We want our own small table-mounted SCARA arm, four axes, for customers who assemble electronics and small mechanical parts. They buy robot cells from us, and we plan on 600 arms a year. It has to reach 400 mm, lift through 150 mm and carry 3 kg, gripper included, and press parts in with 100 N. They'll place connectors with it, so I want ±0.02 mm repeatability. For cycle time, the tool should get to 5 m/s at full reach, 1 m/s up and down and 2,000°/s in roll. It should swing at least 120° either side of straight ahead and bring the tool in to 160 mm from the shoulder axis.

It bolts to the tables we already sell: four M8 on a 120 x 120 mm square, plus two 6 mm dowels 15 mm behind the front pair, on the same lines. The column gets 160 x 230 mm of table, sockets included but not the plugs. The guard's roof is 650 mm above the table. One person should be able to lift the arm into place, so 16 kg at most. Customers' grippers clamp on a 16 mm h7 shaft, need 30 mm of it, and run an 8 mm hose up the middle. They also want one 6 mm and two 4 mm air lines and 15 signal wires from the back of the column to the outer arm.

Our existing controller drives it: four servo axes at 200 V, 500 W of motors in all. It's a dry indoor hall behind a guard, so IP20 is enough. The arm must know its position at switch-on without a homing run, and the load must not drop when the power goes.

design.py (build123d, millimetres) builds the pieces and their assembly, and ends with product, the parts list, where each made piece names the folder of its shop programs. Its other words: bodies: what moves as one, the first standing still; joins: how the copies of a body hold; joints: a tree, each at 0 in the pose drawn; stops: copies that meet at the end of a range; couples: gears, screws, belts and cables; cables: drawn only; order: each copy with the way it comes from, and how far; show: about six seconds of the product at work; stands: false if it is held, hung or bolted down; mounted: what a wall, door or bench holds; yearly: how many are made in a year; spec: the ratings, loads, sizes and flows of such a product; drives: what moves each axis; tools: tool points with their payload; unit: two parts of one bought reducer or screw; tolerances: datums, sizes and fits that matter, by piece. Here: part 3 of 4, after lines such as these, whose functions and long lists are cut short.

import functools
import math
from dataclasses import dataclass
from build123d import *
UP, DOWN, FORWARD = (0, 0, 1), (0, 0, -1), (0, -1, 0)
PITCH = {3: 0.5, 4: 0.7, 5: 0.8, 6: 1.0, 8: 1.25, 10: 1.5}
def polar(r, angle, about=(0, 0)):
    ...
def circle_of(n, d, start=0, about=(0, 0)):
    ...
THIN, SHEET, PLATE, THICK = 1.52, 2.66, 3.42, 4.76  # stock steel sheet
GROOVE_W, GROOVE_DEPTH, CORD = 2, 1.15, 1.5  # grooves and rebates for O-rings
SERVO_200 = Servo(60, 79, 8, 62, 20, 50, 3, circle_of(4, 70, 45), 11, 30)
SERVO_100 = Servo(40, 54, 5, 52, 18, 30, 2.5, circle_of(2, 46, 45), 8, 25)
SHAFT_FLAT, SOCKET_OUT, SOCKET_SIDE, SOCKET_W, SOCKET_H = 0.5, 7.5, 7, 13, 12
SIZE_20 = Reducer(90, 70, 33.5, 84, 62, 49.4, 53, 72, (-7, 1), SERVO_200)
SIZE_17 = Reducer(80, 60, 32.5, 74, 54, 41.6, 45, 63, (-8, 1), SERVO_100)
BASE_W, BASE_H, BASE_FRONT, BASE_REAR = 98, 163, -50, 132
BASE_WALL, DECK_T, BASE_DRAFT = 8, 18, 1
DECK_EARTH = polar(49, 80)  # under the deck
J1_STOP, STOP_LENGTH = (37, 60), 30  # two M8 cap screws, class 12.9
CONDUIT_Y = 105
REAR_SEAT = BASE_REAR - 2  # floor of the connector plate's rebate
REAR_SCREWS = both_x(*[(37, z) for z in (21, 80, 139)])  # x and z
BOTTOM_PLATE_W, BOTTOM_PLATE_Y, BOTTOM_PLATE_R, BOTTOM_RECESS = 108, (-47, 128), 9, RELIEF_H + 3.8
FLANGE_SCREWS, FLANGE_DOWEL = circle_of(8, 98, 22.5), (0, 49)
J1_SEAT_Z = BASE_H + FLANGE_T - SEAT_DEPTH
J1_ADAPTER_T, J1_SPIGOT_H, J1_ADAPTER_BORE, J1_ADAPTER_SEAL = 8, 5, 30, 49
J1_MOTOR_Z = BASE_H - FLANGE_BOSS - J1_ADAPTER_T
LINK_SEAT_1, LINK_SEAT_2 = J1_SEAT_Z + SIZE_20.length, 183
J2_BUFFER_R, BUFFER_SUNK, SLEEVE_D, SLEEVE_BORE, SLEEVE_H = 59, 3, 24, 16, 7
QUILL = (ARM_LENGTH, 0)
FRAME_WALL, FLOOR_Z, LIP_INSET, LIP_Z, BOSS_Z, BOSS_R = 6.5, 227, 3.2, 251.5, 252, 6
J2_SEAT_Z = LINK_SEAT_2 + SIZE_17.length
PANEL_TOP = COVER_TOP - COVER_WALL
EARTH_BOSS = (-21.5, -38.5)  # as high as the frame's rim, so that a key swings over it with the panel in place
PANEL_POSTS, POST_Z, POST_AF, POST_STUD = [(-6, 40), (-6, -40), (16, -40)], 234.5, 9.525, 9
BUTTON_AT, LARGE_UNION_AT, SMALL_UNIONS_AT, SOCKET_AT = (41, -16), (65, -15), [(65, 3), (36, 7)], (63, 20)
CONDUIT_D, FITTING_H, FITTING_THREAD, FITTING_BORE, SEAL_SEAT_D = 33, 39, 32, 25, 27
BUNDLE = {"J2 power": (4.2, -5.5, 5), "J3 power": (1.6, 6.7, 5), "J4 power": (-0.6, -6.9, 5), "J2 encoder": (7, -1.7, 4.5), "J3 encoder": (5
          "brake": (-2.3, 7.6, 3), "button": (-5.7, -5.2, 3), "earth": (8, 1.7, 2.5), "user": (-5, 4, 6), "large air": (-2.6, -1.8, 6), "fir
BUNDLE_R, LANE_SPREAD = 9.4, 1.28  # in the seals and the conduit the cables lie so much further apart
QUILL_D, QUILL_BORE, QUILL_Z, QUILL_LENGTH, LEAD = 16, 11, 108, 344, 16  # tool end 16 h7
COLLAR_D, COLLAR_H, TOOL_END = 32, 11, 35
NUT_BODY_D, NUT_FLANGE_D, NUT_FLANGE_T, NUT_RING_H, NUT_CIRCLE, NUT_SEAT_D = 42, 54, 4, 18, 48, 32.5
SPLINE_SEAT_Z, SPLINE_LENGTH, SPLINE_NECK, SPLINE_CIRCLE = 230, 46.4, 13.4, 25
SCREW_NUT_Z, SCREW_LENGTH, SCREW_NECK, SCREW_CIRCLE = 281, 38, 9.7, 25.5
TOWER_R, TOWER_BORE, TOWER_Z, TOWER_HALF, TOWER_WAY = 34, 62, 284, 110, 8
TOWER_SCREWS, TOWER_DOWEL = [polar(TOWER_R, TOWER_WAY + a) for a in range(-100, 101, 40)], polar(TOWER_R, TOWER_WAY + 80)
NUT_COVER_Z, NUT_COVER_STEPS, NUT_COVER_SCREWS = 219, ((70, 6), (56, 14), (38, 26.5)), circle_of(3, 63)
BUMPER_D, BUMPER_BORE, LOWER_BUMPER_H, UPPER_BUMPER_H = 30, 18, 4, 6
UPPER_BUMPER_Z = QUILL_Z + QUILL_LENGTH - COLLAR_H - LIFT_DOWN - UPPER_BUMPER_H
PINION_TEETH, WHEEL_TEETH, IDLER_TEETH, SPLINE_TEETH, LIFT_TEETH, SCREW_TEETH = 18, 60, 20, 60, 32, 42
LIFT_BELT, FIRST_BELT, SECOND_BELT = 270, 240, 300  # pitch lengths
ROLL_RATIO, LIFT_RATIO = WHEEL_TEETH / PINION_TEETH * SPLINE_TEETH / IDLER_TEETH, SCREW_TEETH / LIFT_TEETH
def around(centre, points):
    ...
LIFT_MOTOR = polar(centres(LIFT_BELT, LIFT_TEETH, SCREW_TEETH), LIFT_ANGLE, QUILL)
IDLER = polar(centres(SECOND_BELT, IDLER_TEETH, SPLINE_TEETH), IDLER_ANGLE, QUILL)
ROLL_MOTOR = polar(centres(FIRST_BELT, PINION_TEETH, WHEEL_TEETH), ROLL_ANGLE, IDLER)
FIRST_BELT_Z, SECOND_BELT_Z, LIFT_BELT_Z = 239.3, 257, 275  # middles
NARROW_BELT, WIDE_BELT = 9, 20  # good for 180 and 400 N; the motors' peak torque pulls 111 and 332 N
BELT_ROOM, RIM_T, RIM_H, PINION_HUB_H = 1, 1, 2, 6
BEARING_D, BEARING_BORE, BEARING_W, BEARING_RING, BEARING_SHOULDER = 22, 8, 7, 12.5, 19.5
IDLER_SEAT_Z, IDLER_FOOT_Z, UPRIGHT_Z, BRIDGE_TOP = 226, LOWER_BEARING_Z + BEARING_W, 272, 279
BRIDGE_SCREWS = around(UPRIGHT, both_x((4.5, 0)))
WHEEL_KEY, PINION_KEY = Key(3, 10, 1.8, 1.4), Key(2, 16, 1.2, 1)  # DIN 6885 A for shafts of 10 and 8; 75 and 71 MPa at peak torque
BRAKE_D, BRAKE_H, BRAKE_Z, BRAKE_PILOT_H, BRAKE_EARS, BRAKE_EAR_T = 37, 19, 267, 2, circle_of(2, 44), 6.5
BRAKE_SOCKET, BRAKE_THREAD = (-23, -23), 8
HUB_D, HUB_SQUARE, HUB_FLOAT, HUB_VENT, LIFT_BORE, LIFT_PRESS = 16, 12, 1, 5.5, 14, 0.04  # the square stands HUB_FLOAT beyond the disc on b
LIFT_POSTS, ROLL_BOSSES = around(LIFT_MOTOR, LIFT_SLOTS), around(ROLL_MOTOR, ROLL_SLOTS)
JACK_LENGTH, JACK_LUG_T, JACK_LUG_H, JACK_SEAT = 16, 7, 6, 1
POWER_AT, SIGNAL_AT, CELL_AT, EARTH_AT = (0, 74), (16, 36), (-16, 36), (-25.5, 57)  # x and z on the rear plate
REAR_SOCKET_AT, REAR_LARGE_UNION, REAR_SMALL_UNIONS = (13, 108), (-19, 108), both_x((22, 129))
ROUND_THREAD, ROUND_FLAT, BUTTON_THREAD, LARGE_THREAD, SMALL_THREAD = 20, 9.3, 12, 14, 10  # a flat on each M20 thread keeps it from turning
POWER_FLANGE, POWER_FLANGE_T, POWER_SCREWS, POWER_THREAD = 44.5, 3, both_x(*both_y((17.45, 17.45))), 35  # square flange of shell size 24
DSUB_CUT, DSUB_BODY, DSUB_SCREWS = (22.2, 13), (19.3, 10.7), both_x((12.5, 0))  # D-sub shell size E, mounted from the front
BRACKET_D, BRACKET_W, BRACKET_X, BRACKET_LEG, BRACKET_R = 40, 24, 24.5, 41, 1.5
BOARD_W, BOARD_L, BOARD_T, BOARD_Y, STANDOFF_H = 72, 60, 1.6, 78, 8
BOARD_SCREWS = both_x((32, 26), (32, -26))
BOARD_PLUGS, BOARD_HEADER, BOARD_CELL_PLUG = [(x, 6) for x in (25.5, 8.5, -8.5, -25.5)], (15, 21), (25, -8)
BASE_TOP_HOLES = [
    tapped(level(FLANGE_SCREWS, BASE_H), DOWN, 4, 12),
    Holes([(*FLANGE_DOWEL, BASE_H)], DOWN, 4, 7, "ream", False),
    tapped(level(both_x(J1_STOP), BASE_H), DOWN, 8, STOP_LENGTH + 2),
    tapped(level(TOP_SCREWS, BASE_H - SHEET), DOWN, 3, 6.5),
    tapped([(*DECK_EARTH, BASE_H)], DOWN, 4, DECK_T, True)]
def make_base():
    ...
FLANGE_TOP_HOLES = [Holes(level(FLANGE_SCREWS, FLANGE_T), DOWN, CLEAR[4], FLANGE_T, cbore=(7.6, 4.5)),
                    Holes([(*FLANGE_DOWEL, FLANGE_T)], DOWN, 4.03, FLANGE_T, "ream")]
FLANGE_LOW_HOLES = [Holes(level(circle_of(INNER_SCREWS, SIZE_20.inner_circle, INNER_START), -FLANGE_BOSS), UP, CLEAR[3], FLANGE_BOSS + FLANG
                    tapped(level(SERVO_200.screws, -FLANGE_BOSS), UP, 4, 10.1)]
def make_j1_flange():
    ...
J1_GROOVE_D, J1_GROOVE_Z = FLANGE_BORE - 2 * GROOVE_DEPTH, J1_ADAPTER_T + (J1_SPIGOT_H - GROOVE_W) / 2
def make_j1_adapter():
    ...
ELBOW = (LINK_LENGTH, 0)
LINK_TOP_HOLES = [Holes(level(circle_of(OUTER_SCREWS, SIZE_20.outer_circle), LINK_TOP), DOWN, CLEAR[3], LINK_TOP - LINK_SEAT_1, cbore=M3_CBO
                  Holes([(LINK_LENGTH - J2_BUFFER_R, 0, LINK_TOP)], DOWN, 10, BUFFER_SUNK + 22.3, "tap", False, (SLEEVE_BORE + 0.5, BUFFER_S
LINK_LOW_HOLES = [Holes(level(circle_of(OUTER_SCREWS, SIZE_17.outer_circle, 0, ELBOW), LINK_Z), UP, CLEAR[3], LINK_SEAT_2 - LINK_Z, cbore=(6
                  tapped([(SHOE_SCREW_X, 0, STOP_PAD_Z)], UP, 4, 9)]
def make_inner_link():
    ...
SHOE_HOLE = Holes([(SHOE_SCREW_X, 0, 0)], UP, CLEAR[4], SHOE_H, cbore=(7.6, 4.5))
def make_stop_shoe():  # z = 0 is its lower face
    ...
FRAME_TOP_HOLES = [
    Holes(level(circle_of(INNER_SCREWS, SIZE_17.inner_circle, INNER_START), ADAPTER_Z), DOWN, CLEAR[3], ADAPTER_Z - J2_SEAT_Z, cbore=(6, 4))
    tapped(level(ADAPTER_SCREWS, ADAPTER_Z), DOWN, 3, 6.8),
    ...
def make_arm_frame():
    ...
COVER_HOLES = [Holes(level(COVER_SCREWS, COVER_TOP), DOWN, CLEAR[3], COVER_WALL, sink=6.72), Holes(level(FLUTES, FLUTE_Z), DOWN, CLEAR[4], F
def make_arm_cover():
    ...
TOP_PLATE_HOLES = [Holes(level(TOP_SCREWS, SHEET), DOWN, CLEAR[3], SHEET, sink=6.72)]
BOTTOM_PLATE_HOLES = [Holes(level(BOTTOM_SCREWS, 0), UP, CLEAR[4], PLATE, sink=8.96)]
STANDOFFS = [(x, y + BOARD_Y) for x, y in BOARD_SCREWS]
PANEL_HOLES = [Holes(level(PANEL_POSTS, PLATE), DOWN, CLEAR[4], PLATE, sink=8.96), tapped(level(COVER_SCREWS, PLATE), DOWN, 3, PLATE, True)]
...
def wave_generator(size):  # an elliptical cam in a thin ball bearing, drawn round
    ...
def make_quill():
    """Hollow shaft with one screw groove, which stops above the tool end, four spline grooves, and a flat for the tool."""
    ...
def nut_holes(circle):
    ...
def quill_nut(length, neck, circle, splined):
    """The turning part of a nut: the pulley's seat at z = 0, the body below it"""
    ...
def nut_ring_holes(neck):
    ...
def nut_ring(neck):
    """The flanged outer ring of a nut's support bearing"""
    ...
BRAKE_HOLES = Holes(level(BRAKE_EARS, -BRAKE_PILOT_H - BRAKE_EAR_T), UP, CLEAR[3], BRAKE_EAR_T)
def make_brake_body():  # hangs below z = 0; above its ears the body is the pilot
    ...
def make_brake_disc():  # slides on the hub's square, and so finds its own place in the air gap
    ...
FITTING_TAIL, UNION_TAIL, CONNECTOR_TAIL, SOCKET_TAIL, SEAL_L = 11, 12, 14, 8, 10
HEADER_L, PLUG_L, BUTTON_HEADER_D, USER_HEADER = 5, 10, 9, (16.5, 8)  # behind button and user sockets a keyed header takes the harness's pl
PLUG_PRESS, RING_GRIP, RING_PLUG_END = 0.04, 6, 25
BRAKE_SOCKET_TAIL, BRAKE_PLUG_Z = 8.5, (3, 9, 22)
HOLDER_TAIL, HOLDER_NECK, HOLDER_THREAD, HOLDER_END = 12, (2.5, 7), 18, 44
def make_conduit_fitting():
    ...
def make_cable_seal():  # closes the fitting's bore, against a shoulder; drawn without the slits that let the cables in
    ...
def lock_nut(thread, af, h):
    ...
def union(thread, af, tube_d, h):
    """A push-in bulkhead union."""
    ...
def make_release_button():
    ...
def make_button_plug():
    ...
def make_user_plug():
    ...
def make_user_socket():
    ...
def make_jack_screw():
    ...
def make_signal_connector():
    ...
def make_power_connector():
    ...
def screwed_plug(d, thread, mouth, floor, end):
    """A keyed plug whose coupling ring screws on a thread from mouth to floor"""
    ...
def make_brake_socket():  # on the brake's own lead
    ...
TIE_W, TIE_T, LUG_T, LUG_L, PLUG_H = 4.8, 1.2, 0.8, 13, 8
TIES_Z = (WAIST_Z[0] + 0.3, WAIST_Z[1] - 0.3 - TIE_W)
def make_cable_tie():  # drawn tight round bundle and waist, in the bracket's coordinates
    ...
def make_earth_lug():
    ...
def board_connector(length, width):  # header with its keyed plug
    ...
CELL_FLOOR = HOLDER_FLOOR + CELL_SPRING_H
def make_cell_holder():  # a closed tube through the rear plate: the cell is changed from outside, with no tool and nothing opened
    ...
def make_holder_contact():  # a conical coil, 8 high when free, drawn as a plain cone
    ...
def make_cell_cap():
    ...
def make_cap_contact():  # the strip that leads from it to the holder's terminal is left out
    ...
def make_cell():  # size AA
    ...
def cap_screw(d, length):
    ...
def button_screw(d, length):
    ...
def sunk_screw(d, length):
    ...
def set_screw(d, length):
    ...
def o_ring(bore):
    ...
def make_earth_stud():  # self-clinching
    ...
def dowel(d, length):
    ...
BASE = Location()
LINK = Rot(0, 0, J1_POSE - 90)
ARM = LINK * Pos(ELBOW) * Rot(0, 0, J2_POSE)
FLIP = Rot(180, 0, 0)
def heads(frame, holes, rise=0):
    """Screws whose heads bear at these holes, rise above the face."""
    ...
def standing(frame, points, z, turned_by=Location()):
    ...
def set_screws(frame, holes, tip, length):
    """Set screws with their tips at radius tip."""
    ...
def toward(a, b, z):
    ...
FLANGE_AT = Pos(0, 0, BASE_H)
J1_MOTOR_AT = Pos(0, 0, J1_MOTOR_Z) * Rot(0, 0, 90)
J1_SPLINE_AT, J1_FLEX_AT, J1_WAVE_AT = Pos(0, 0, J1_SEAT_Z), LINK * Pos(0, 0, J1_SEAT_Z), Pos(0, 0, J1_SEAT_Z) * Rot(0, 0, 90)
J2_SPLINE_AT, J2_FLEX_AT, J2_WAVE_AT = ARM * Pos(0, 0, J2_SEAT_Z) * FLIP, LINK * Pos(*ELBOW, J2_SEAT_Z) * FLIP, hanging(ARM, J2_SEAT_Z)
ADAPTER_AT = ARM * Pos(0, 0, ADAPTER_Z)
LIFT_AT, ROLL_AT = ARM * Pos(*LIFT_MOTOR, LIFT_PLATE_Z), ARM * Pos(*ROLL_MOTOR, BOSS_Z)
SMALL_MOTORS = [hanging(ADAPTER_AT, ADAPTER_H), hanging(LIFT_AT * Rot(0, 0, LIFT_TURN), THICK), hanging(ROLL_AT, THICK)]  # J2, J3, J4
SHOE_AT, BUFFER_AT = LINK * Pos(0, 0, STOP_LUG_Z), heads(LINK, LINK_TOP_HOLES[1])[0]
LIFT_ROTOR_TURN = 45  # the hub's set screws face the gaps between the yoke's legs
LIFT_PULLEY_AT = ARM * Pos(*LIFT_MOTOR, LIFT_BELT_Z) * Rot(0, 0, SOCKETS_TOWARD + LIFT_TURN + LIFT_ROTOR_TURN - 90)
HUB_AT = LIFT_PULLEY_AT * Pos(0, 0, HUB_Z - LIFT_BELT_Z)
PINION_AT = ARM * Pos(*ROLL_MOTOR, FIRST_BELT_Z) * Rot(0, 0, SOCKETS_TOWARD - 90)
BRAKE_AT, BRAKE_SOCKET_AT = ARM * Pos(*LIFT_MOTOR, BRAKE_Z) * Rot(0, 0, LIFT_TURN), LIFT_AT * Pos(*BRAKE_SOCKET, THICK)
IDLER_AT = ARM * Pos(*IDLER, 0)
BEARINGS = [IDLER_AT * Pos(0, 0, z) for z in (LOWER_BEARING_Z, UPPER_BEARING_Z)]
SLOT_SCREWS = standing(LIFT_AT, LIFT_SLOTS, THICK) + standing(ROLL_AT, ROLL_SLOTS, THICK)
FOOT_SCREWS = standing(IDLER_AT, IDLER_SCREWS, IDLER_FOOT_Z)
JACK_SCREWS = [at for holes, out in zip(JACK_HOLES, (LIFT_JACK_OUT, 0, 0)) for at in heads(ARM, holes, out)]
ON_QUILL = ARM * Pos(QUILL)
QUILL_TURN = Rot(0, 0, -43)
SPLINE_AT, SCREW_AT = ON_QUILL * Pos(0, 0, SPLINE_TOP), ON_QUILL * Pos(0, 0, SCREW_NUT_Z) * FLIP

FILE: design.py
SPLINE_PULLEY_AT, SCREW_PULLEY_AT = ON_QUILL * Pos(0, 0, SPLINE_PULLEY_Z) * QUILL_TURN, ON_QUILL * Pos(0, 0, SCREW_PULLEY_Z)
NUT_PLATE_AT, NUT_COVER_AT = ON_QUILL * Pos(0, 0, TOWER_Z), ON_QUILL * Pos(0, 0, NUT_COVER_Z - NUT_COVER_H)
COLLARS = [ON_QUILL * Pos(0, 0, QUILL_Z + z) * Rot(0, 0, way) for z, way in ((TOOL_END, -10), (QUILL_LENGTH - COLLAR_H, -95))]
CLAMP_SCREWS = [screw_at for at in COLLARS for screw_at in heads(at, COLLAR_HOLES[0])]

PANEL_AT, PANEL_FACE = ARM * Pos(0, 0, PANEL_TOP - PLATE), ARM * Pos(0, 0, PANEL_TOP)
TOP_PLATE_AT, BOTTOM_PLATE_AT = Pos(0, 0, BASE_H - SHEET), Pos(0, 0, BOTTOM_RECESS - PLATE)
REAR_AT = Plane((0, REAR_SEAT, 0), x_dir=(-1, 0, 0), z_dir=(0, 1, 0)).location
REAR_FACE = REAR_AT * Pos(0, 0, PLATE)
BOARD_AT = BOTTOM_PLATE_AT * Pos(0, BOARD_Y, STANDOFF_H) * Rot(0, 0, 180)
FITTINGS = [Pos(0, CONDUIT_Y, BASE_H), PANEL_FACE]
TO_ELBOW = ARM.position - Vector(0, CONDUIT_Y, 0)
BRACKETS = [at * Pos(0, 0, -t) * Rot(0, 180, 0) for at, t in zip(FITTINGS, (SHEET, PLATE))]
BUNDLES = [BRACKETS[0] * FLIP, BRACKETS[1]]  # z runs along the harness, from base to arm
SEALS = [Location((at * Pos(0, 0, SEAL_L / 2 - FITTING_TAIL)).position, bundle.orientation) for at, bundle in zip(FITTINGS, BUNDLES)]
TIES = [BUNDLES[0] * Pos(0, 0, -z - TIE_W) for z in TIES_Z] + [BUNDLES[1] * Pos(0, 0, z) for z in TIES_Z]


def on_panels(rear, arm):
    """Places on the rear plate, then on the user panel."""
    return [REAR_FACE * Pos(p) for p in rear] + [PANEL_FACE * Pos(p) for p in arm]


def behind(places):
    return [at * Pos(0, 0, -PLATE) * FLIP for at in places]


LARGE_UNIONS, SMALL_UNIONS = on_panels([REAR_LARGE_UNION], [LARGE_UNION_AT]), on_panels(REAR_SMALL_UNIONS, SMALL_UNIONS_AT)
USER_SOCKETS, ROUND_SOCKETS, BUTTON = on_panels([REAR_SOCKET_AT], [SOCKET_AT]), on_panels([POWER_AT, SIGNAL_AT, CELL_AT], []), on_panels([], [BUTTON_AT])
EARTH_LUGS = [REAR_AT * Pos(EARTH_AT) * Rot(0, 0, 90) * FLIP, ARM * Pos(*EARTH_BOSS, BOSS_Z) * Rot(0, 0, 95),
              Pos(*DECK_EARTH, BASE_H - DECK_T) * Rot(0, 0, 90) * FLIP]  # rear plate, arm frame, base

if __name__ == "__main__":
    m3x12, m4x10, m4x12, m3x4_set, m4x5_set = cap_screw(3, 12), cap_screw(4, 10), cap_screw(4, 12), set_screw(3, 4), set_screw(4, 5)
    m3x10, m3x14, m4x16, m3x8_sunk, m4x10_sunk, m4x10_button = cap_screw(3, 10), cap_screw(3, 14), cap_screw(4, 16), sunk_screw(3, 8), sunk_screw(4, 10), button_screw(4, 10)
    small_case, small_rotor, small_encoder = servo_case(SERVO_100), servo_rotor(SERVO_100), servo_encoder(SERVO_100)

    def copies_of(piece, places):
        return [at * piece for at in places]

    assembly = Compound(children=[
        BASE * make_base(),  # Base-1
        *copies_of(cap_screw(8, STOP_LENGTH), heads(BASE, BASE_TOP_HOLES[2])),  # Stop screw
        Pos(*FLANGE_DOWEL, BASE_H - 7) * dowel(4, 12),  # Flange dowel-1
        FLANGE_AT * make_j1_flange(),  # J1 flange-1
        *copies_of(m4x16, heads(FLANGE_AT, FLANGE_TOP_HOLES[0])),  # Flange screw
        J1_MOTOR_AT * servo_case(SERVO_200),  # J1 motor-1
        J1_MOTOR_AT * servo_rotor(SERVO_200),  # J1 rotor-1
        J1_MOTOR_AT * servo_encoder(SERVO_200),  # J1 encoder-1
        Pos(0, 0, J1_MOTOR_Z) * make_j1_adapter(),  # J1 adapter-1
        Pos(0, 0, J1_MOTOR_Z + J1_GROOVE_Z + GROOVE_W / 2) * o_ring(J1_ADAPTER_SEAL),  # J1 adapter O-ring-1

        *copies_of(cap_screw(4, 25), heads(FLANGE_AT, FLANGE_LOW_HOLES[1], J1_ADAPTER_T + SERVO_200.flange_t)),  # J1 motor screw
        Pos(0, 0, J1_MOTOR_Z + GROOVE_DEPTH / 2) * o_ring(SERVO_200.pilot_d),  # J1 motor O-ring-1
        J1_SPLINE_AT * circular_spline(SIZE_20),  # J1 circular spline-1
        J1_FLEX_AT * flexspline(SIZE_20),  # J1 flexspline-1
        J1_WAVE_AT * wave_generator(SIZE_20),  # J1 wave generator-1
        *copies_of(m4x5_set, set_screws(J1_WAVE_AT, wave_screws(SIZE_20), SERVO_200.shaft_d / 2 - SHAFT_FLAT, 5)),  # J1 set screw
        *copies_of(cap_screw(3, 16), heads(FLANGE_AT, FLANGE_LOW_HOLES[0])),  # J1 spline screw
        Pos(0, 0, J1_SEAT_Z - GROOVE_DEPTH / 2) * o_ring(SIZE_20.small_seal),  # J1 lower O-ring-1
        Pos(0, 0, LINK_SEAT_1 + GROOVE_DEPTH / 2) * o_ring(SIZE_20.large_seal),  # J1 upper O-ring-1
        LINK * make_inner_link(),  # Inner link-1
        *copies_of(m3x12, heads(LINK, LINK_TOP_HOLES[0])),  # J1 ring screw
        SHOE_AT * make_stop_shoe(),  # Stop shoe-1
        heads(SHOE_AT, SHOE_HOLE)[0] * m4x12,  # Shoe screw-1
        BUFFER_AT * cap_screw(10, 20),  # Buffer screw-1
        BUFFER_AT * Pos(0, 0, BUFFER_SUNK) * make_stop_sleeve(),  # Stop sleeve-1
        *copies_of(m3x12, heads(LINK, LINK_LOW_HOLES[0])),  # J2 ring screw
        LINK * Pos(*ELBOW, LINK_SEAT_2 - GROOVE_DEPTH / 2) * o_ring(SIZE_17.large_seal),  # J2 lower O-ring-1
        ARM * Pos(0, 0, J2_SEAT_Z + GROOVE_DEPTH / 2) * o_ring(SIZE_17.small_seal),  # J2 upper O-ring-1
        J2_SPLINE_AT * circular_spline(SIZE_17),  # J2 circular spline-1
        J2_FLEX_AT * flexspline(SIZE_17),  # J2 flexspline-1
        J2_WAVE_AT * wave_generator(SIZE_17),  # J2 wave generator-1
        *copies_of(m4x5_set, set_screws(J2_WAVE_AT, wave_screws(SIZE_17), SERVO_100.shaft_d / 2 - SHAFT_FLAT, 5)),  # J2 set screw
        ARM * make_arm_frame(),  # Arm frame-1
        *copies_of(m3x12, heads(ARM, FRAME_TOP_HOLES[0])),  # J2 spline screw
        ADAPTER_AT * make_j2_adapter(),  # J2 adapter-1
        *copies_of(m3x14, heads(ADAPTER_AT, ADAPTER_HOLES[0])),  # Adapter screw
        SMALL_MOTORS[0] * small_case,  # J2 motor-1
        SMALL_MOTORS[0] * small_rotor,  # J2 rotor-1
        SMALL_MOTORS[0] * small_encoder,  # J2 encoder-1
        *copies_of(m4x12, heads(ADAPTER_AT, ADAPTER_HOLES[1], SERVO_100.flange_t)),  # J2 motor screw
        *copies_of(make_motor_post(), standing(ARM, LIFT_POSTS, BOSS_Z)),  # Motor post
        LIFT_AT * make_lift_motor_plate(),  # Lift motor plate-1
        SMALL_MOTORS[1] * small_case,  # J3 motor-1
        SMALL_MOTORS[1] * Rot(0, 0, -LIFT_ROTOR_TURN) * small_rotor,  # J3 rotor-1
        SMALL_MOTORS[1] * small_encoder,  # J3 encoder-1
        *copies_of(m4x10, heads(LIFT_AT, LIFT_PLATE_HOLES[0], SERVO_100.flange_t)),  # J3 motor screw
        LIFT_PULLEY_AT * stock_pulley(LIFT_TEETH, NARROW_BELT, LIFT_BORE),  # Lift pulley-1
        HUB_AT * make_brake_hub(),  # Brake hub-1
        *copies_of(m3x4_set, set_screws(HUB_AT, HUB_HOLES, 4 - SHAFT_FLAT, 4)),  # J3 set screw
        BRAKE_AT * make_brake_body(),  # Brake-1
        BRAKE_AT * Rot(0, 0, LIFT_ROTOR_TURN) * make_brake_disc(),  # Brake disc-1
        BRAKE_AT * Pos(0, 0, -BRAKE_PILOT_H) * make_brake_yoke(),  # Brake yoke-1
        *copies_of(cap_screw(3, 30), heads(BRAKE_AT, BRAKE_HOLES)),  # Brake screw
        BRAKE_SOCKET_AT * make_brake_socket(),  # Brake socket-1
        BRAKE_SOCKET_AT * Pos(0, 0, -THICK) * FLIP * lock_nut(BRAKE_THREAD, 10, 2.5),  # Brake socket nut-1
        BRAKE_SOCKET_AT * screwed_plug(10, BRAKE_THREAD, *BRAKE_PLUG_Z),  # Brake plug-1
        toward(QUILL, LIFT_MOTOR, LIFT_BELT_Z) * belt(SCREW_TEETH, LIFT_TEETH, LIFT_BELT, NARROW_BELT),  # Lift belt-1
        ROLL_AT * make_roll_motor_plate(),  # Roll motor plate-1
        SMALL_MOTORS[2] * small_case,  # J4 motor-1
        SMALL_MOTORS[2] * small_rotor,  # J4 rotor-1
        SMALL_MOTORS[2] * small_encoder,  # J4 encoder-1
        *copies_of(m4x10, heads(ROLL_AT, ROLL_PLATE_HOLES[0], SERVO_100.flange_t)),  # J4 motor screw
        *copies_of(ring(9, 4.3, 0.8), SLOT_SCREWS),  # Plate washer
        *copies_of(m4x12, [at * Pos(0, 0, 0.8) for at in SLOT_SCREWS]),  # Plate screw
        *copies_of(cap_screw(4, JACK_LENGTH), JACK_SCREWS),  # Tension screw
        PINION_AT * stock_pulley(PINION_TEETH, NARROW_BELT, SERVO_100.shaft_d, PINION_HUB_H),  # Pinion-1
        *copies_of(m3x4_set, set_screws(PINION_AT, PINION_HOLES, 4 - SHAFT_FLAT, 4)),  # Pinion set screw
        IDLER_AT * make_idler_housing(),  # Idler housing-1
        IDLER_AT * make_idler_bridge(),  # Idler bridge-1
        *copies_of(m4x16, standing(IDLER_AT, BRIDGE_SCREWS, BRIDGE_TOP)),  # Bridge screw
        *copies_of(ring(BEARING_D, BEARING_RING + 0.1, BEARING_W), BEARINGS),  # Bearing outer ring
        *copies_of(ring(BEARING_RING, BEARING_BORE, BEARING_W), BEARINGS),  # Bearing inner ring
        IDLER_AT * make_idler_shaft(),  # Idler shaft-1
        IDLER_AT * seated_key(*KEY_SEATS[0]),  # Pulley key-1
        IDLER_AT * seated_key(*KEY_SEATS[1]),  # Pinion key-1
        IDLER_AT * Pos(0, 0, WHEEL_Z) * make_idler_pulley(),  # Idler pulley-1
        IDLER_AT * Pos(0, 0, SECOND_BELT_Z) * stock_pulley(IDLER_TEETH, WIDE_BELT, BEARING_BORE, key=PINION_KEY),  # Idler pinion-1
        IDLER_AT * Pos(0, 0, IDLER_PINION_TOP) * make_idler_spacer(),  # Idler spacer-1
        *copies_of(ring(9, 4.3, 0.8), FOOT_SCREWS),  # Idler washer
        *copies_of(m4x12, [at * Pos(0, 0, 0.8) for at in FOOT_SCREWS]),  # Idler screw
        toward(IDLER, ROLL_MOTOR, FIRST_BELT_Z) * belt(WHEEL_TEETH, PINION_TEETH, FIRST_BELT, NARROW_BELT),  # First roll belt-1
        toward(QUILL, IDLER, SECOND_BELT_Z) * belt(SPLINE_TEETH, IDLER_TEETH, SECOND_BELT, WIDE_BELT),  # Second roll belt-1
        SPLINE_AT * nut_ring(SPLINE_NECK),  # Spline nut ring-1
        SPLINE_AT * QUILL_TURN * quill_nut(SPLINE_LENGTH, SPLINE_NECK, SPLINE_CIRCLE, True),  # Spline nut-1
        *copies_of(m3x10, heads(SPLINE_AT, nut_ring_holes(SPLINE_NECK))),  # Spline ring screw
        SPLINE_PULLEY_AT * make_spline_pulley(),  # Spline pulley-1
        *copies_of(m3x12, heads(SPLINE_PULLEY_AT, SPLINE_PULLEY_HOLES)),  # Spline pulley screw
        SPLINE_AT * Pos(0, 0, -SPLINE_LENGTH - LOWER_BUMPER_H) * make_lower_bumper(),  # Lower bumper-1
        NUT_PLATE_AT * Pos(*TOWER_DOWEL, -6) * dowel(3, 12),  # Tower dowel-1
        NUT_PLATE_AT * make_nut_plate(),  # Nut plate-1
        *copies_of(cap_screw(3, 20), heads(NUT_PLATE_AT, NUT_PLATE_HOLES[0])),  # Nut plate screw
        SCREW_AT * nut_ring(SCREW_NECK),  # Screw nut ring-1
        SCREW_AT * quill_nut(SCREW_LENGTH, SCREW_NECK, SCREW_CIRCLE, False),  # Screw nut-1
        *copies_of(m3x10, heads(NUT_PLATE_AT, NUT_PLATE_HOLES[1], NUT_FLANGE_T)),  # Screw ring screw
        SCREW_PULLEY_AT * make_screw_pulley(),  # Screw pulley-1
        *copies_of(m3x12, heads(SCREW_PULLEY_AT, SCREW_PULLEY_HOLES)),  # Screw pulley screw
        ON_QUILL * Pos(0, 0, UPPER_BUMPER_Z) * make_upper_bumper(),  # Upper bumper-1
        ON_QUILL * Pos(0, 0, QUILL_Z) * QUILL_TURN * make_quill(),  # Quill-1
        *copies_of(make_stop_collar(), COLLARS),  # Stop collar
        *copies_of(m4x12, CLAMP_SCREWS),  # Collar screw
        NUT_COVER_AT * make_nut_cover(),  # Nut cover-1
        *copies_of(m3x12, standing(ON_QUILL, NUT_COVER_SCREWS, NUT_COVER_Z - NUT_COVER_STEPS[0][1], FLIP)),  # Nut cover screw
        *copies_of(make_panel_post(), standing(ARM, PANEL_POSTS, POST_Z)),  # Panel post
        PANEL_AT * make_user_panel(),  # User panel-1
        *copies_of(m4x10_sunk, heads(PANEL_AT, PANEL_HOLES[0])),  # Panel screw
        ARM * make_arm_cover(),  # Arm cover-1
        *copies_of(sunk_screw(3, 6), heads(ARM, COVER_HOLES[0])),  # Cover top screw
        *copies_of(m4x10_button, heads(ARM, COVER_HOLES[1])),  # Cover side screw
        TOP_PLATE_AT * make_top_plate(),  # Top plate-1
        *copies_of(m3x8_sunk, heads(TOP_PLATE_AT, TOP_PLATE_HOLES[0])),  # Top plate screw
        *copies_of(make_conduit_fitting(), FITTINGS),  # Conduit fitting
        *copies_of(make_cable_seal(), SEALS),  # Cable seal
        *copies_of(make_cable_bracket(), BRACKETS),  # Cable bracket
        *copies_of(lock_nut(FITTING_THREAD, 36, 5), [at * Pos(0, 0, THIN) for at in BRACKETS]),  # Fitting nut
        *copies_of(make_cable_tie(), TIES),  # Cable tie
        REAR_AT * make_rear_plate(),  # Rear plate-1
        *copies_of(m4x10_button, standing(REAR_AT, REAR_SCREWS, PLATE)),  # Rear plate screw
        ROUND_SOCKETS[0] * make_power_connector(),  # Power connector-1
        *copies_of(cap_screw(3, 6), standing(ROUND_SOCKETS[0], POWER_SCREWS, POWER_FLANGE_T)),  # Power connector screw
        ROUND_SOCKETS[1] * make_signal_connector(),  # Signal connector-1
        ROUND_SOCKETS[0] * screwed_plug(POWER_THREAD + 4, POWER_THREAD, RING_GRIP - CONNECTOR_TAIL, -CONNECTOR_TAIL, -RING_PLUG_END),  # Power plug-1
        ROUND_SOCKETS[1] * screwed_plug(ROUND_THREAD + 4, ROUND_THREAD, RING_GRIP - CONNECTOR_TAIL, -CONNECTOR_TAIL, -RING_PLUG_END),  # Inner signal plug-1
        *copies_of(lock_nut(ROUND_THREAD, 24, 4), behind(ROUND_SOCKETS[1:])),  # Connector nut
        *copies_of(union(LARGE_THREAD, 17, 6, 17), LARGE_UNIONS),  # Large union
        *copies_of(lock_nut(LARGE_THREAD, 17, 4), behind(LARGE_UNIONS)),  # Large union nut
        *copies_of(union(SMALL_THREAD, 13, 4, 14), SMALL_UNIONS),  # Small union
        *copies_of(lock_nut(SMALL_THREAD, 13, 3), behind(SMALL_UNIONS)),  # Small union nut
        BUTTON[0] * make_release_button(),  # Release button-1
        behind(BUTTON)[0] * lock_nut(BUTTON_THREAD, 14, 3),  # Button nut-1
        BUTTON[0] * make_button_plug(),  # Button plug-1
        *copies_of(make_user_socket(), USER_SOCKETS),  # User socket
        *copies_of(make_jack_screw(), [s for at in USER_SOCKETS for s in standing(at, DSUB_SCREWS, 1)]),  # Jack screw
        *copies_of(lock_nut(3, 5.5, 2.4), [s for at in behind(USER_SOCKETS) for s in standing(at, DSUB_SCREWS, 0, Rot(0, 0, 30))]),  # Jack nut
        *copies_of(make_user_plug(), USER_SOCKETS),  # User plug
        *copies_of(make_earth_lug(), EARTH_LUGS),  # Earth lug
        *copies_of(cap_screw(4, 8), [at * Pos(0, 0, LUG_T) for at in EARTH_LUGS[1:]]),  # Earth screw
        EARTH_LUGS[0] * Pos(0, 0, -PLATE) * make_earth_stud(),  # Earth stud-1
        EARTH_LUGS[0] * Pos(0, 0, LUG_T) * lock_nut(4, 7, 3.2),  # Earth nut-1
        BOTTOM_PLATE_AT * make_bottom_plate(),  # Bottom plate-1
        *copies_of(m4x10_sunk, heads(BOTTOM_PLATE_AT, BOTTOM_PLATE_HOLES[0])),  # Bottom plate screw
        *copies_of(ring(4.2, 3, STANDOFF_H), standing(BOTTOM_PLATE_AT, STANDOFFS, 0)),  # Standoff
        BOARD_AT * make_battery_board(),  # Battery board-1
        *copies_of(button_screw(3, 6), standing(BOARD_AT, BOARD_SCREWS, BOARD_T)),  # Board screw
        *copies_of(board_connector(14, 4.5), standing(BOARD_AT, BOARD_PLUGS, BOARD_T)),  # Encoder plug
        BOARD_AT * Pos(*BOARD_HEADER, BOARD_T) * board_connector(20, 8.9),  # Signal plug-1
        BOARD_AT * Pos(*BOARD_CELL_PLUG, BOARD_T) * board_connector(6, 4.5),  # Cell plug-1
        ROUND_SOCKETS[2] * make_cell_holder(),  # Cell holder-1
        ROUND_SOCKETS[2] * make_holder_contact(),  # Holder contact-1
        ROUND_SOCKETS[2] * Pos(0, 0, CELL_FLOOR) * make_cell(),  # Cell-1
        ROUND_SOCKETS[2] * make_cell_cap(),  # Cell cap-1
        ROUND_SOCKETS[2] * make_cap_contact(),  # Cap contact-1
    ])


# ================================================================ cable ways
# The conduit hangs free; its middle is given to the inner link, which it roughly follows
# It arches in the upright plane through both fittings: distance from the base's fitting, height, slope, body.
ARCH = [(0, BASE_H + FITTING_H, 90, "base"), (8, 289, 82, "base"), (112, 505, 38, "inner link"), (210, 540, 2, "inner link"),
        (290, 506, -52, "inner link"), (TO_ELBOW.length, PANEL_TOP + FITTING_H, -90, "outer arm")]


def arch(lane=(0, 0)):
    """The way of a lane through the conduit, in which the bundle twists evenly from one bracket's bearing to the other's."""
    along, up = TO_ELBOW.normalized(), Vector(UP)
    side = up.cross(along)
    first, last = (math.degrees(math.atan2(-sign * (leg := Plane(at).x_dir).dot(along), leg.dot(side))) for at, sign in zip(BUNDLES, (1, -1)))
    twist, rows = (last - first + 180) % 360 - 180, []
    for k, (s, z, slope, body) in enumerate(ARCH):
        u, w = polar(1, slope)
        across, out, _ = Vector(lane).rotate(Axis.Z, first + twist * k / (len(ARCH) - 1))
        rows.append([body, Vector(0, CONDUIT_Y, z) + along * s + side * across + (up * u - along * w) * out, along * u + up * w])
    return rows


def bent(body, frame, corners, d):
    """A cable's way along straight runs, with bends of a little over three diameters."""
    points = [(frame * Pos(p)).position for p in corners]
    runs = [(b - a).normalized() for a, b in zip(points, points[1:])]
    rows = [[body, points[0], runs[0]]]
    for p, a, b in zip(points[1:], runs, runs[1:]):
        reach = max(3.2 * d * math.tan(math.radians(a.get_angle(b)) / 2), 1)
        rows += [[body, p - a * reach, a], [body, p + b * reach, b]]
    return rows + [[body, points[-1], runs[-1]]]


def spot(frame, *p):
    return tuple((frame * Pos(*p)).position)


def in_arm(frame, *p):
    return spot(ARM.inverse() * frame, *p)


def harness(finish, name, below, runs, above):
    """From its plug in the base through ties, seals and conduit to its plug in the arm. below and above: the corners from each plug inward. runs: how far it goes on straight beyond the ties."""
    x, y, d = BUNDLE[name]
    lane, near, far = (LANE_SPREAD * x, LANE_SPREAD * y), JOG_END + BRACKET_R, TIES_Z[1] + TIE_W
    start = bent("base", BASE, [*below, *[spot(BUNDLES[0], x, y, -z) for z in (far + runs[0], near)]], d)
    end = bent("outer arm", ARM, [*[in_arm(BUNDLES[1], x, y, z) for z in (near, far + runs[1])], *above[::-1]], d)
    seals = [[body, Vector(spot(at, *lane, s * SEAL_L / 2)), Vector(0, 0, -s)] for body, at, s in zip(("base", "outer arm"), SEALS, (-1, 1))]
    return {"d": d, "finish": finish, "through": start + seals[:1] + arch(lane) + seals[1:] + end}


def in_base(d, finish, start, corners, end):
    return {"d": d, "finish": finish, "through": bent("base", BASE, start + corners + end[::-1], d)}


# Each of these gives a cable's end, and its first corner, a straight run further on.
def rear(at, tail, run, pin=(0, 0)):
    return [spot(REAR_FACE, at[0] + pin[0], at[1] + pin[1], -tail - k) for k in (0, run)]


def power(way, run):
    return rear(POWER_AT, RING_PLUG_END, run, circle_of(5, 20, 90)[way])


def signal(way, run):
    return rear(SIGNAL_AT, RING_PLUG_END, run, circle_of(3, 10, 90)[way])


def board(at, run):
    return [spot(BOARD_AT, *at, BOARD_T + PLUG_H + k) for k in (0, run)]


def lug(number, run, side=0):
    return [(in_arm if number == 2 else spot)(EARTH_LUGS[number - 1], LUG_L + k, side, 2) for k in (0, run)]


def j1_socket(encoder, run):
    return [spot(J1_MOTOR_AT, *(servo_socket(SERVO_200, encoder) - Vector(0, 0, SOCKET_H / 2 + k))) for k in (0, run)]


def arm_socket(motor, encoder, run, from_side=False):
    way, half = (Vector(0, 1, 0), SOCKET_W / 2) if from_side else (Vector(DOWN), SOCKET_H / 2)
    return [in_arm(SMALL_MOTORS[motor], *(servo_socket(SERVO_100, encoder) + way * (half + k))) for k in (0, run)]


def panel(at, tail, run):
    return [(*at, PANEL_TOP - tail - k) for k in (0, run)]


def brake_plug(run):
    return [in_arm(BRAKE_SOCKET_AT, 0, 0, BRAKE_PLUG_Z[2] + k) for k in (0, run)]


POWER, ENCODER, LOW_VOLTS, EARTH, AIR = "orange plastic", "green plastic", "black plastic", "yellow plastic", "blue plastic"
BRAKE_PLUG, BRAKE_LEAD_Z, LUG_WIRE = around(LIFT_MOTOR, [BRAKE_SOCKET])[0], 257, 1.3  # two wires share a lug, side by side
USER_TAIL, TUBE_TAIL, BUTTON_TAIL = SOCKET_TAIL + PLUG_L, UNION_TAIL - 2, CONNECTOR_TAIL + PLUG_L

# Supply, from the controller's cabinet, which holds the fuses, and whose two-channel stop circuit removes the drives' torque and the brake's 24 V:
#   200 V three-phase from servo drives 1 to 4 (J1 1.6 A, 5.8 A peak; J2, J3, J4 0.9 A, 3.2 A peak each) -> power connector (13 A a pin) -> 4 x 0.5 mm2 to each motor;
#     each motor's earth core has a pole of its own, so 16 poles and the protective earth are taken of 19, and no low voltage passes here
#   24 V 0.3 A from the brake output -> signal connector -> J3 brake; the release button on the panel bridges that output from the steady 24 V (5 poles of 17)
#   5 V 0.5 A and four RS-485 pairs from the drives' encoder inputs -> signal connector (10 poles) -> battery board -> one cable to each encoder
#   3.6 V 0.2 mA from the cell in the rear plate -> battery board, where a diode, 100 ohms and 0.47 F follow -> the same four cables, which keeps the turn counts
#   protective earth: the power connector's leading pin -> stud on the rear plate -> lug on the base -> lug on the arm frame
#   for the user: 15 cores (24 V 1 A), one 6 mm and two 4 mm air tubes from the rear plate to the panel
# The harness is drawn through conduit, fittings, brackets and nuts on the bench, and then gets a keyed plug or a ring terminal at every end.
# In the base every lead lies in a service loop: with all plugged, the rear plate comes 100 off its seat, or the bottom plate 80.
# Each motor's lead ends in a keyed plug that is drawn as one with its socket
CABLES = [
    {"d": CONDUIT_D, "finish": "black plastic", "through": arch()},
    {"d": 3, "finish": LOW_VOLTS, "through": bent("outer arm", ARM, [(*polar(BRAKE_D / 2, 225, LIFT_MOTOR), BRAKE_LEAD_Z), (*BRAKE_PLUG, BRAKE_LEAD_Z), in_arm(BRAKE_SOCKET_AT, 0, 0, -BRAKE_SOCKET_TAIL)], 3)},
    in_base(5, POWER, j1_socket(False, 78), [(-28, 39, 12)], power(4, 8)),
    in_base(4.5, ENCODER, j1_socket(True, 17), [(17, 6, 40), (43, 17, 70)], board(BOARD_PLUGS[2], 20)),
    in_base(6, ENCODER, signal(2, 26), [(-39, 78, 97), (-12, 41, 85)], board(BOARD_HEADER, 4)),
    in_base(2.5, EARTH, power(0, 10), [(15, 99, 83)], lug(1, 8, LUG_WIRE)),
    in_base(2.5, EARTH, lug(1, 13, -LUG_WIRE), [(22, 88, 123), (-42, 93, 113), (-35, 103, 131)], lug(3, 7, -LUG_WIRE)),
    in_base(2.5, "red plastic", rear(CELL_AT, HOLDER_END, 49), [(-1, 39, 51)], board(BOARD_CELL_PLUG, 14)),
    harness(POWER, "J2 power", power(1, 22) + [(7, 59, 82), (-31, 81, 90)], (26, 6), arm_socket(0, False, 19)),
    harness(POWER, "J3 power", power(2, 52) + [(36, 49, 91)], (13, 22), arm_socket(1, False, 8, True) + [(39, -18, 314)]),
    harness(POWER, "J4 power", power(3, 6) + [(0, 69, 56), (37, 87, 69)], (21, 23), arm_socket(2, False, 13) + [(37, -23, 331)]),
    harness(ENCODER, "J2 encoder", board(BOARD_PLUGS[1], 8) + [(41, 38, 91), (-15, 48, 107)], (27, 8), arm_socket(0, True, 8)),
    harness(ENCODER, "J3 encoder", board(BOARD_PLUGS[3], 16) + [(33, 40, 105), (-28, 39, 110)], (16, 29), arm_socket(1, True, 8, True) + [(10, 33, 322)]),
    harness(ENCODER, "J4 encoder", board(BOARD_PLUGS[0], 9) + [(-32, 38, 119), (-9, 47, 131), (-4, 85, 101)], (24, 23), arm_socket(2, True, 24) + [(21, -28, 335), (-3, -32, 308)]),
    harness(LOW_VOLTS, "brake", signal(0, 35) + [(20, 44, 88)], (7, 13), brake_plug(16) + [(19, 22, 333)]),
    harness(LOW_VOLTS, "button", signal(1, 27) + [(18, 58, 64)], (18, 13), panel(BUTTON_AT, BUTTON_TAIL, 22)),
    harness(EARTH, "earth", lug(3, 6, LUG_WIRE) + [(0, 89, 111)], (18, 6), lug(2, 15) + [(-34, -6, 280)]),
    harness("grey plastic", "user", rear(REAR_SOCKET_AT, USER_TAIL, 7) + [(-31, 56, 91), (26, 69, 76)], (9, 19), panel(SOCKET_AT, USER_TAIL, 12) + [(31, 59, 314)]),
    harness(AIR, "large air", rear(REAR_LARGE_UNION, TUBE_TAIL, 81) + [(-7, 64, 60)], (17, 24), panel(LARGE_UNION_AT, TUBE_TAIL, 17) + [(36, -27, 318)]),
    harness(AIR, "first air", rear(REAR_SMALL_UNIONS[0], TUBE_TAIL, 71) + [(3, 71, 97)], (16, 25), panel(SMALL_UNIONS_AT[0], TUBE_TAIL, 27)),
    harness(AIR, "second air", rear(REAR_SMALL_UNIONS[1], TUBE_TAIL, 62) + [(34, 75, 92)], (17, 9), panel(SMALL_UNIONS_AT[1], TUBE_TAIL, 6) + [(28, 13, 319)]),
]


# ================================================================ the product
def each(name, count, first=1):
    return [f"{name}-{k}" for k in range(first, first + count)]


def one(*names):
    return [f"{name}-1" for name in names]


def thread(male, d, pitch, start, end):
    return {"male": male, "d": d, "pitch": pitch, "from": list(start), "to": list(end)}


def threads_of(*sets):
    return [thread(False, h.d, PITCH[h.d], p, Vector(p) + Vector(h.way) * h.depth) for h in sets for p in h.spots]


def made(name, material, finish, **more):
    return {name: {"folder": name.lower().replace(" ", "_"), "material": material, "finish": finish, **more}}


def bought(what, *names, **more):
    return {name: {"bought": what, **more} for name in names}


def servo(axis, what, grams):
    return {**bought(what, f"{axis} motor", finish="black paint", material="aluminium 6061-T6", grams=round(0.68 * grams)),
            **bought(what, f"{axis} rotor", finish="steel", material="steel C45", grams=round(0.22 * grams)),
            **bought(what, f"{axis} encoder", finish="dark grey plastic", material="PBT-GF30", grams=round(0.1 * grams))}


def reducer(axis, what, size, grams):
    steel = dict(finish="steel", material="alloy steel 42CrMo4")
    return {**bought(what, f"{axis} circular spline", **steel, grams=round(0.41 * grams), threads=threads_of(reducer_holes(size)[0])),
            **bought(what, f"{axis} flexspline", **steel, grams=round(0.46 * grams), threads=threads_of(reducer_holes(size)[1])),
            **bought(what, f"{axis} wave generator", **steel, grams=round(0.13 * grams), threads=threads_of(*wave_screws(size)))}


def bulkhead(name, what, d, pitch, tail, grams, finish="nickel", material="brass C360"):
    return bought(what, name, finish=finish, material=material, grams=grams, threads=[thread(True, d, pitch, (0, 0, 0), (0, 0, -tail))])


def ring_plug(name, rating, d, grams):
    ring_thread = thread(False, d, 1.5, (0, 0, RING_GRIP - CONNECTOR_TAIL), (0, 0, -CONNECTOR_TAIL))
    return bought(f"keyed harness plug with M{d} coupling ring, {rating}", name, **PLASTIC, grams=grams, threads=[ring_thread])


def thin_nut(name, d, pitch, h, grams):
    return bought(f"lock nut M{d}x{pitch}", name, finish="nickel", material="brass C360", grams=grams, threads=[thread(False, d, pitch, (0, 0, 0), (0, 0, h))])


def put(names, way=UP, travel=40):
    return {"put": [names] if isinstance(names, str) else names, "from": list(way), "travel": travel}


def group(name, steps, way=UP, travel=100):
    return [{"group": name, "steps": steps}, put("@" + name, way, travel)]


def way_of(frame, *direction):
    return tuple((frame * Pos(*direction)).position - frame.position)


def driven_in(names, places):
    """Screws that each go in along their own axis."""
    return [put(name, way_of(at, *UP), 20) for name, at in zip(names, places)]


def looped(name):
    return {"put": [name], "in_place": "threaded"}


def conduit_end(k):
    """The lock nut comes in from the side, under the bracket's jog."""
    frame, drop = BRACKETS[k - 1], FITTING_TAIL - SHEET - THIN + 0.1
    return [put(f"Conduit fitting-{k}"), put(f"Cable seal-{k}", DOWN), put(f"Cable bracket-{k}", DOWN),
            {"put": [f"Fitting nut-{k}"], "path": [way_of(frame, 0, 0, drop), way_of(frame, -BRACKET_D, 0, 0)]},
            *[{"put": [name], "in_place": "tied"} for name in each("Cable tie", 2, 2 * k - 1)]]


def motor_of(axis):
    return one(f"{axis} motor", f"{axis} rotor", f"{axis} encoder")


def hinge(name, on, moves, frame, **more):
    return {"name": name, "type": "hinge", "on": on, "moves": moves, "at": list(frame.position), "axis": list(UP), **more}


WHITE, CAST, BAR, FREE, DEEP = "#f1f1ec paint", "aluminium A356", "aluminium 6061-T6", "free-cutting steel 11SMnPb30", "steel DC01"
HARD = dict(finish="steel", material="bearing steel 100Cr6")
BLACK, BRIGHT = dict(finish="blackened steel"), dict(finish="zinc steel")
FLAKE = dict(finish="zinc flake steel")  # ISO 10683, for bright screws of class 12.9
PLASTIC = dict(finish="black plastic", material="PBT-GF30")
BACK, FRONT = (0, 1, 0), FORWARD
CAP_THREAD = HOLDER_THREAD, 1, (0, 0, HOLDER_NECK[0]), (0, 0, HOLDER_NECK[1])
STUD = thread(True, 5, PITCH[5], (0, 0, -1.5), (0, 0, -POST_STUD))
SMALL_SERVO = "AC servo motor 200 V 100 W, 0.32 N m, 6000 rpm, shaft seal, 17-bit multi-turn absolute encoder"
SMALL_RATED, SMALL_PEAK = 0.32, 0.95  # N m
THRUST, TWIST = 0.85 * LIFT_RATIO * math.tau / (LEAD / 1000), 0.9 * ROLL_RATIO  # N and N m at the quill for 1 N m at the motor, after losses
# The pulleys lie between the nuts, so the spline nut, whose balls are caged, is drawn off its matched shaft on a dummy sleeve and goes in first.
BALL_SCREW = "ball screw spline 16 x 16, matched set of hollow shaft with tool flat, rotary screw nut and rotary spline nut"
BRAKE = "spring-applied brake 24 V 6 W, 0.32 N m, pilot 37 h7"
CELL_HOLDER, CELL_CAP = "panel-mount holder for one AA cell, M20 fixing thread with flat, with spring contact", "screw cap of the AA holder, with contact plate"

product = {
    "name": "Four-axis SCARA robot, 400 mm, 3 kg",
    "yearly": 600,
    "pieces": {
        **made("Base", CAST, WHITE), **made("Inner link", CAST, WHITE), **made("Arm frame", CAST, WHITE), **made("Arm cover", "ABS V0", "#f1f1ec plastic"),
        **made("J1 flange", BAR, WHITE), **made("Nut cover", BAR, WHITE), **made("J1 adapter", BAR, "aluminium"), **made("J2 adapter", BAR, "aluminium"), **made("Nut plate", BAR, "aluminium"),
        **made("Top plate", DEEP, WHITE), **made("Rear plate", DEEP, WHITE), **made("User panel", DEEP, WHITE), **made("Bottom plate", DEEP, "zinc steel"),
        **made("Lift motor plate", DEEP, "zinc steel"), **made("Roll motor plate", DEEP, "zinc steel"), **made("Cable bracket", DEEP, "zinc steel"),
        **made("Panel post", FREE, "zinc steel", threads=[STUD]), **made("Motor post", FREE, "zinc steel", threads=[STUD]),
        **made("Idler spacer", FREE, "blackened steel"), **made("Brake yoke", BAR, "aluminium"), **made("Brake hub", "steel C45", "blackened steel"), **made("Stop collar", "stainless steel 303", "stainless steel"),
        **made("Idler housing", BAR, "aluminium"), **made("Idler bridge", BAR, "aluminium"), **made("Idler shaft", "steel C45", "steel"),
        **made("Idler pulley", BAR, "aluminium"), **made("Spline pulley", BAR, "aluminium"), **made("Screw pulley", BAR, "aluminium"),
        **made("Stop sleeve", "TPU", "black rubber"), **made("Lower bumper", "TPU", "black rubber"), **made("Upper bumper", "TPU", "black rubber"),
        **made("Stop shoe", "PA6", "black plastic"), **made("Battery board", "FR4", "green"),
        **servo("J1", "AC servo motor 200 V 200 W, 0.64 N m, 6000 rpm, shaft seal, 17-bit multi-turn absolute encoder", 950),
        **servo("J2", SMALL_SERVO, 470), **servo("J3", SMALL_SERVO, 470), **servo("J4", SMALL_SERVO, 470),
        **reducer("J1", "strain wave reducer, hat type, size 20, 50:1, with crossed roller bearing", SIZE_20, 810),
        **reducer("J2", "strain wave reducer, hat type, size 17, 50:1, with crossed roller bearing", SIZE_17, 570),
        **bought(BALL_SCREW, "Quill", **HARD, grams=245),
        **bought(BALL_SCREW, "Screw nut", **HARD, grams=130, threads=threads_of(nut_holes(SCREW_CIRCLE))), **bought(BALL_SCREW, "Screw nut ring", **HARD, grams=80),
        **bought(BALL_SCREW, "Spline nut", **HARD, grams=120, threads=threads_of(nut_holes(SPLINE_CIRCLE))), **bought(BALL_SCREW, "Spline nut ring", **HARD, grams=70),
        **bought(BRAKE, "Brake", **BLACK, material="steel C45", grams=125),
        **bought(BRAKE, "Brake disc", finish="brown plastic", material="bakelite", grams=5),
        **bought(f"timing belt {LIFT_BELT}-3GT-{NARROW_BELT}", "Lift belt", finish="black rubber", material="rubber CR", grams=6),
        **bought(f"timing belt {FIRST_BELT}-3GT-{NARROW_BELT}", "First roll belt", finish="black rubber", material="rubber CR", grams=5),
        **bought(f"timing belt {SECOND_BELT}-3GT-{WIDE_BELT}", "Second roll belt", finish="black rubber", material="rubber CR", grams=9),
        **bought(f"3GT pulley, {PINION_TEETH} teeth for a 9 mm belt, flanged, bore 8 H7, hub with two M3", "Pinion", **BLACK, material="steel C45", grams=20, threads=threads_of(*PINION_HOLES)),
        **bought(f"3GT pulley, {IDLER_TEETH} teeth for a 20 mm belt, flanged, bore 8 H7 with keyway 2", "Idler pinion", **BLACK, material="steel C45", grams=34),
        **bought(f"3GT pulley, {LIFT_TEETH} teeth for a 9 mm belt, flanged, bore 14 H7", "Lift pulley", finish="aluminium", material=BAR, grams=17),
        **bought("parallel key DIN 6885 A 3x3x10", "Pulley key", finish="steel", material="steel C45", grams=0.7),
        **bought("parallel key DIN 6885 A 2x2x16", "Pinion key", finish="steel", material="steel C45", grams=0.5),
        **bought("BEARING 608", "Bearing outer ring", "Bearing inner ring"),
        **bought(f"ORING {SIZE_20.small_seal}x{CORD}", "J1 lower O-ring"), **bought(f"ORING {SIZE_20.large_seal}x{CORD}", "J1 upper O-ring"),
        **bought(f"ORING {SERVO_200.pilot_d}x{CORD}", "J1 motor O-ring"), **bought(f"ORING {J1_ADAPTER_SEAL}x{CORD}", "J1 adapter O-ring"),
        **bought(f"ORING {SIZE_17.large_seal}x{CORD}", "J2 lower O-ring"), **bought(f"ORING {SIZE_17.small_seal}x{CORD}", "J2 upper O-ring"),
        **bulkhead("Conduit fitting", "swivel conduit fitting M32x1.5 for 33 mm conduit", FITTING_THREAD, 1.5, FITTING_TAIL, 55, "#dcdcd6 plastic", "PA6"),
        **bulkhead("Power connector", "circular flange feed-through, shell size 24, 19 poles, 400 V 13 A, leading earth contact", POWER_THREAD, 1.5, CONNECTOR_TAIL, 75, material=BAR),
        **bulkhead("Signal connector", "circular bulkhead feed-through, M20 fixing thread with flat, 17 poles, 60 V 3 A", ROUND_THREAD, 1.5, CONNECTOR_TAIL, 65),
        **bulkhead("Large union", "push-in bulkhead union for 6 mm tube", LARGE_THREAD, 1, UNION_TAIL, 28),
        **bulkhead("Small union", "push-in bulkhead union for 4 mm tube", SMALL_THREAD, 1, UNION_TAIL, 14),
        **bulkhead("Release button", "lit push button 12 mm, 24 V 2 A, with plug-in header", BUTTON_THREAD, 0.75, CONNECTOR_TAIL, 8, "white plastic", "PC"),
        **thin_nut("Fitting nut", FITTING_THREAD, 1.5, 5, 13), **thin_nut("Connector nut", ROUND_THREAD, 1.5, 4, 6), **thin_nut("Large union nut", LARGE_THREAD, 1, 4, 3),
        **thin_nut("Small union nut", SMALL_THREAD, 1, 3, 2), **thin_nut("Button nut", BUTTON_THREAD, 0.75, 3, 1.5),
        **bought("D-sub bulkhead socket, 15 poles, high density, with rear header", "User socket", finish="black plastic", material="PBT-GF30", grams=8),
        **bulkhead("Jack screw", "D-sub jack screw M3", 3, 0.5, SOCKET_TAIL, 1),
        **bought("keyed harness plug, 15 poles", "User plug", **PLASTIC, grams=3), **bought("keyed harness plug, 4 poles", "Button plug", **PLASTIC, grams=1),
        **ring_plug("Power plug", "19 poles, 400 V 13 A, leading earth contact", POWER_THREAD, 28), **ring_plug("Inner signal plug", "17 poles, 60 V 3 A", ROUND_THREAD, 12),
        **bought("M8 panel socket, 3 poles, 30 V 3 A", "Brake socket", finish="nickel", material="brass C360", grams=5,
                 threads=[thread(True, BRAKE_THREAD, 1, (0, 0, z0), (0, 0, z1)) for z0, z1 in ((0, -BRAKE_SOCKET_TAIL), BRAKE_PLUG_Z[:2])]),
        **bought("M8 cable plug, 3 poles, 30 V 3 A", "Brake plug", **PLASTIC, grams=4, threads=[thread(False, BRAKE_THREAD, 1, (0, 0, BRAKE_PLUG_Z[0]), (0, 0, BRAKE_PLUG_Z[1]))]),
        **thin_nut("Brake socket nut", BRAKE_THREAD, 1, 2.5, 1),
        **bought("split multi-hole sealing insert for M32 fitting", "Cable seal", finish="black rubber", material="rubber NBR", grams=4),
        **bought("toothed ring terminal M4", "Earth lug", finish="tin", material="copper", grams=1),
        **bought("cable tie 4.8 x 160", "Cable tie", finish="white plastic", material="PA6", grams=1),
        **bought("JST PH header and plug, 6 poles", "Encoder plug", finish="white plastic", material="PA6", grams=0.6),
        **bought("box header and plug, 2 x 5 poles", "Signal plug", finish="black plastic", material="PBT-GF30", grams=2),
        **bought("JST PH header and plug, 2 poles", "Cell plug", finish="white plastic", material="PA6", grams=0.3),
        **bought(CELL_HOLDER, "Cell holder", **PLASTIC, grams=9, threads=[thread(True, ROUND_THREAD, 1.5, (0, 0, 0), (0, 0, -HOLDER_TAIL)), thread(True, *CAP_THREAD)]),
        **bought(CELL_CAP, "Cell cap", **PLASTIC, grams=3, threads=[thread(False, *CAP_THREAD)]),
        **bought(CELL_HOLDER, "Holder contact", finish="nickel", material="spring steel", grams=0.4), **bought(CELL_CAP, "Cap contact", finish="nickel", material="brass C260", grams=1.4),
        **bought("lithium cell ER14505, 3.6 V 2400 mAh, not rechargeable", "Cell", finish="violet plastic", material="steel DC01", grams=18),
        **bought("STUD M4x10", "Earth stud"), **bought("ISO4032 M4", "Earth nut", **BRIGHT), **bought("ISO4032 M3", "Jack nut", **BRIGHT),
        **bought("STANDOFF M3x8", "Standoff"), **bought("ISO2338 4x12", "Flange dowel"), **bought("ISO2338 3x12", "Tower dowel"), **bought("ISO7089 M4", "Plate washer", "Idler washer"),
        **bought("ISO4762 M3x6", "Power connector screw", **BRIGHT), **bought("ISO4762 M3x10", "Spline ring screw", "Screw ring screw", **BLACK),
        **bought("ISO4762 M3x12 12.9", "J2 spline screw", **BLACK), **bought("ISO4762 M3x12", "Spline pulley screw", "Screw pulley screw", **BLACK),
        **bought("ISO4762 M3x12 12.9", "J1 ring screw", "J2 ring screw", **FLAKE), **bought("ISO4762 M3x12", "Nut cover screw", **BRIGHT), **bought("ISO4762 M3x14", "Adapter screw", **BLACK),
        **bought("ISO4762 M3x16 12.9", "J1 spline screw", **BLACK), **bought("ISO4762 M3x20", "Nut plate screw", **BLACK), **bought("ISO4762 M3x30", "Brake screw", **BLACK),
        **bought("ISO4762 M4x8", "Earth screw", **BRIGHT), **bought("ISO4762 M4x10", "J3 motor screw", "J4 motor screw"), **bought("ISO4762 M4x12", "J2 motor screw", "Plate screw", "Idler screw", "Collar screw", "Shoe screw"),
        **bought("ISO4762 M4x16", "Flange screw", "Bridge screw", "Tension screw", **BRIGHT), **bought("ISO4762 M4x25", "J1 motor screw", **BRIGHT),
        **bought("ISO4762 M10x20", "Buffer screw", **BRIGHT), **bought(f"ISO4762 M8x{STOP_LENGTH} 12.9", "Stop screw", **FLAKE),
        **bought("ISO4026 M3x4", "J3 set screw", "Pinion set screw", **BLACK), **bought("ISO4026 M4x5", "J1 set screw", "J2 set screw", **BLACK),
        **bought("ISO10642 M3x6", "Cover top screw", **BRIGHT), **bought("ISO10642 M3x8", "Top plate screw", **BRIGHT),
        **bought("ISO10642 M4x10", "Panel screw", "Bottom plate screw", **BRIGHT),
        **bought("ISO7380 M4x10", "Cover side screw", "Rear plate screw", **BRIGHT), **bought("ISO7380 M3x6", "Board screw"),
    },
    "tolerances": {"Brake hub": {"features": HUB_FITS}},
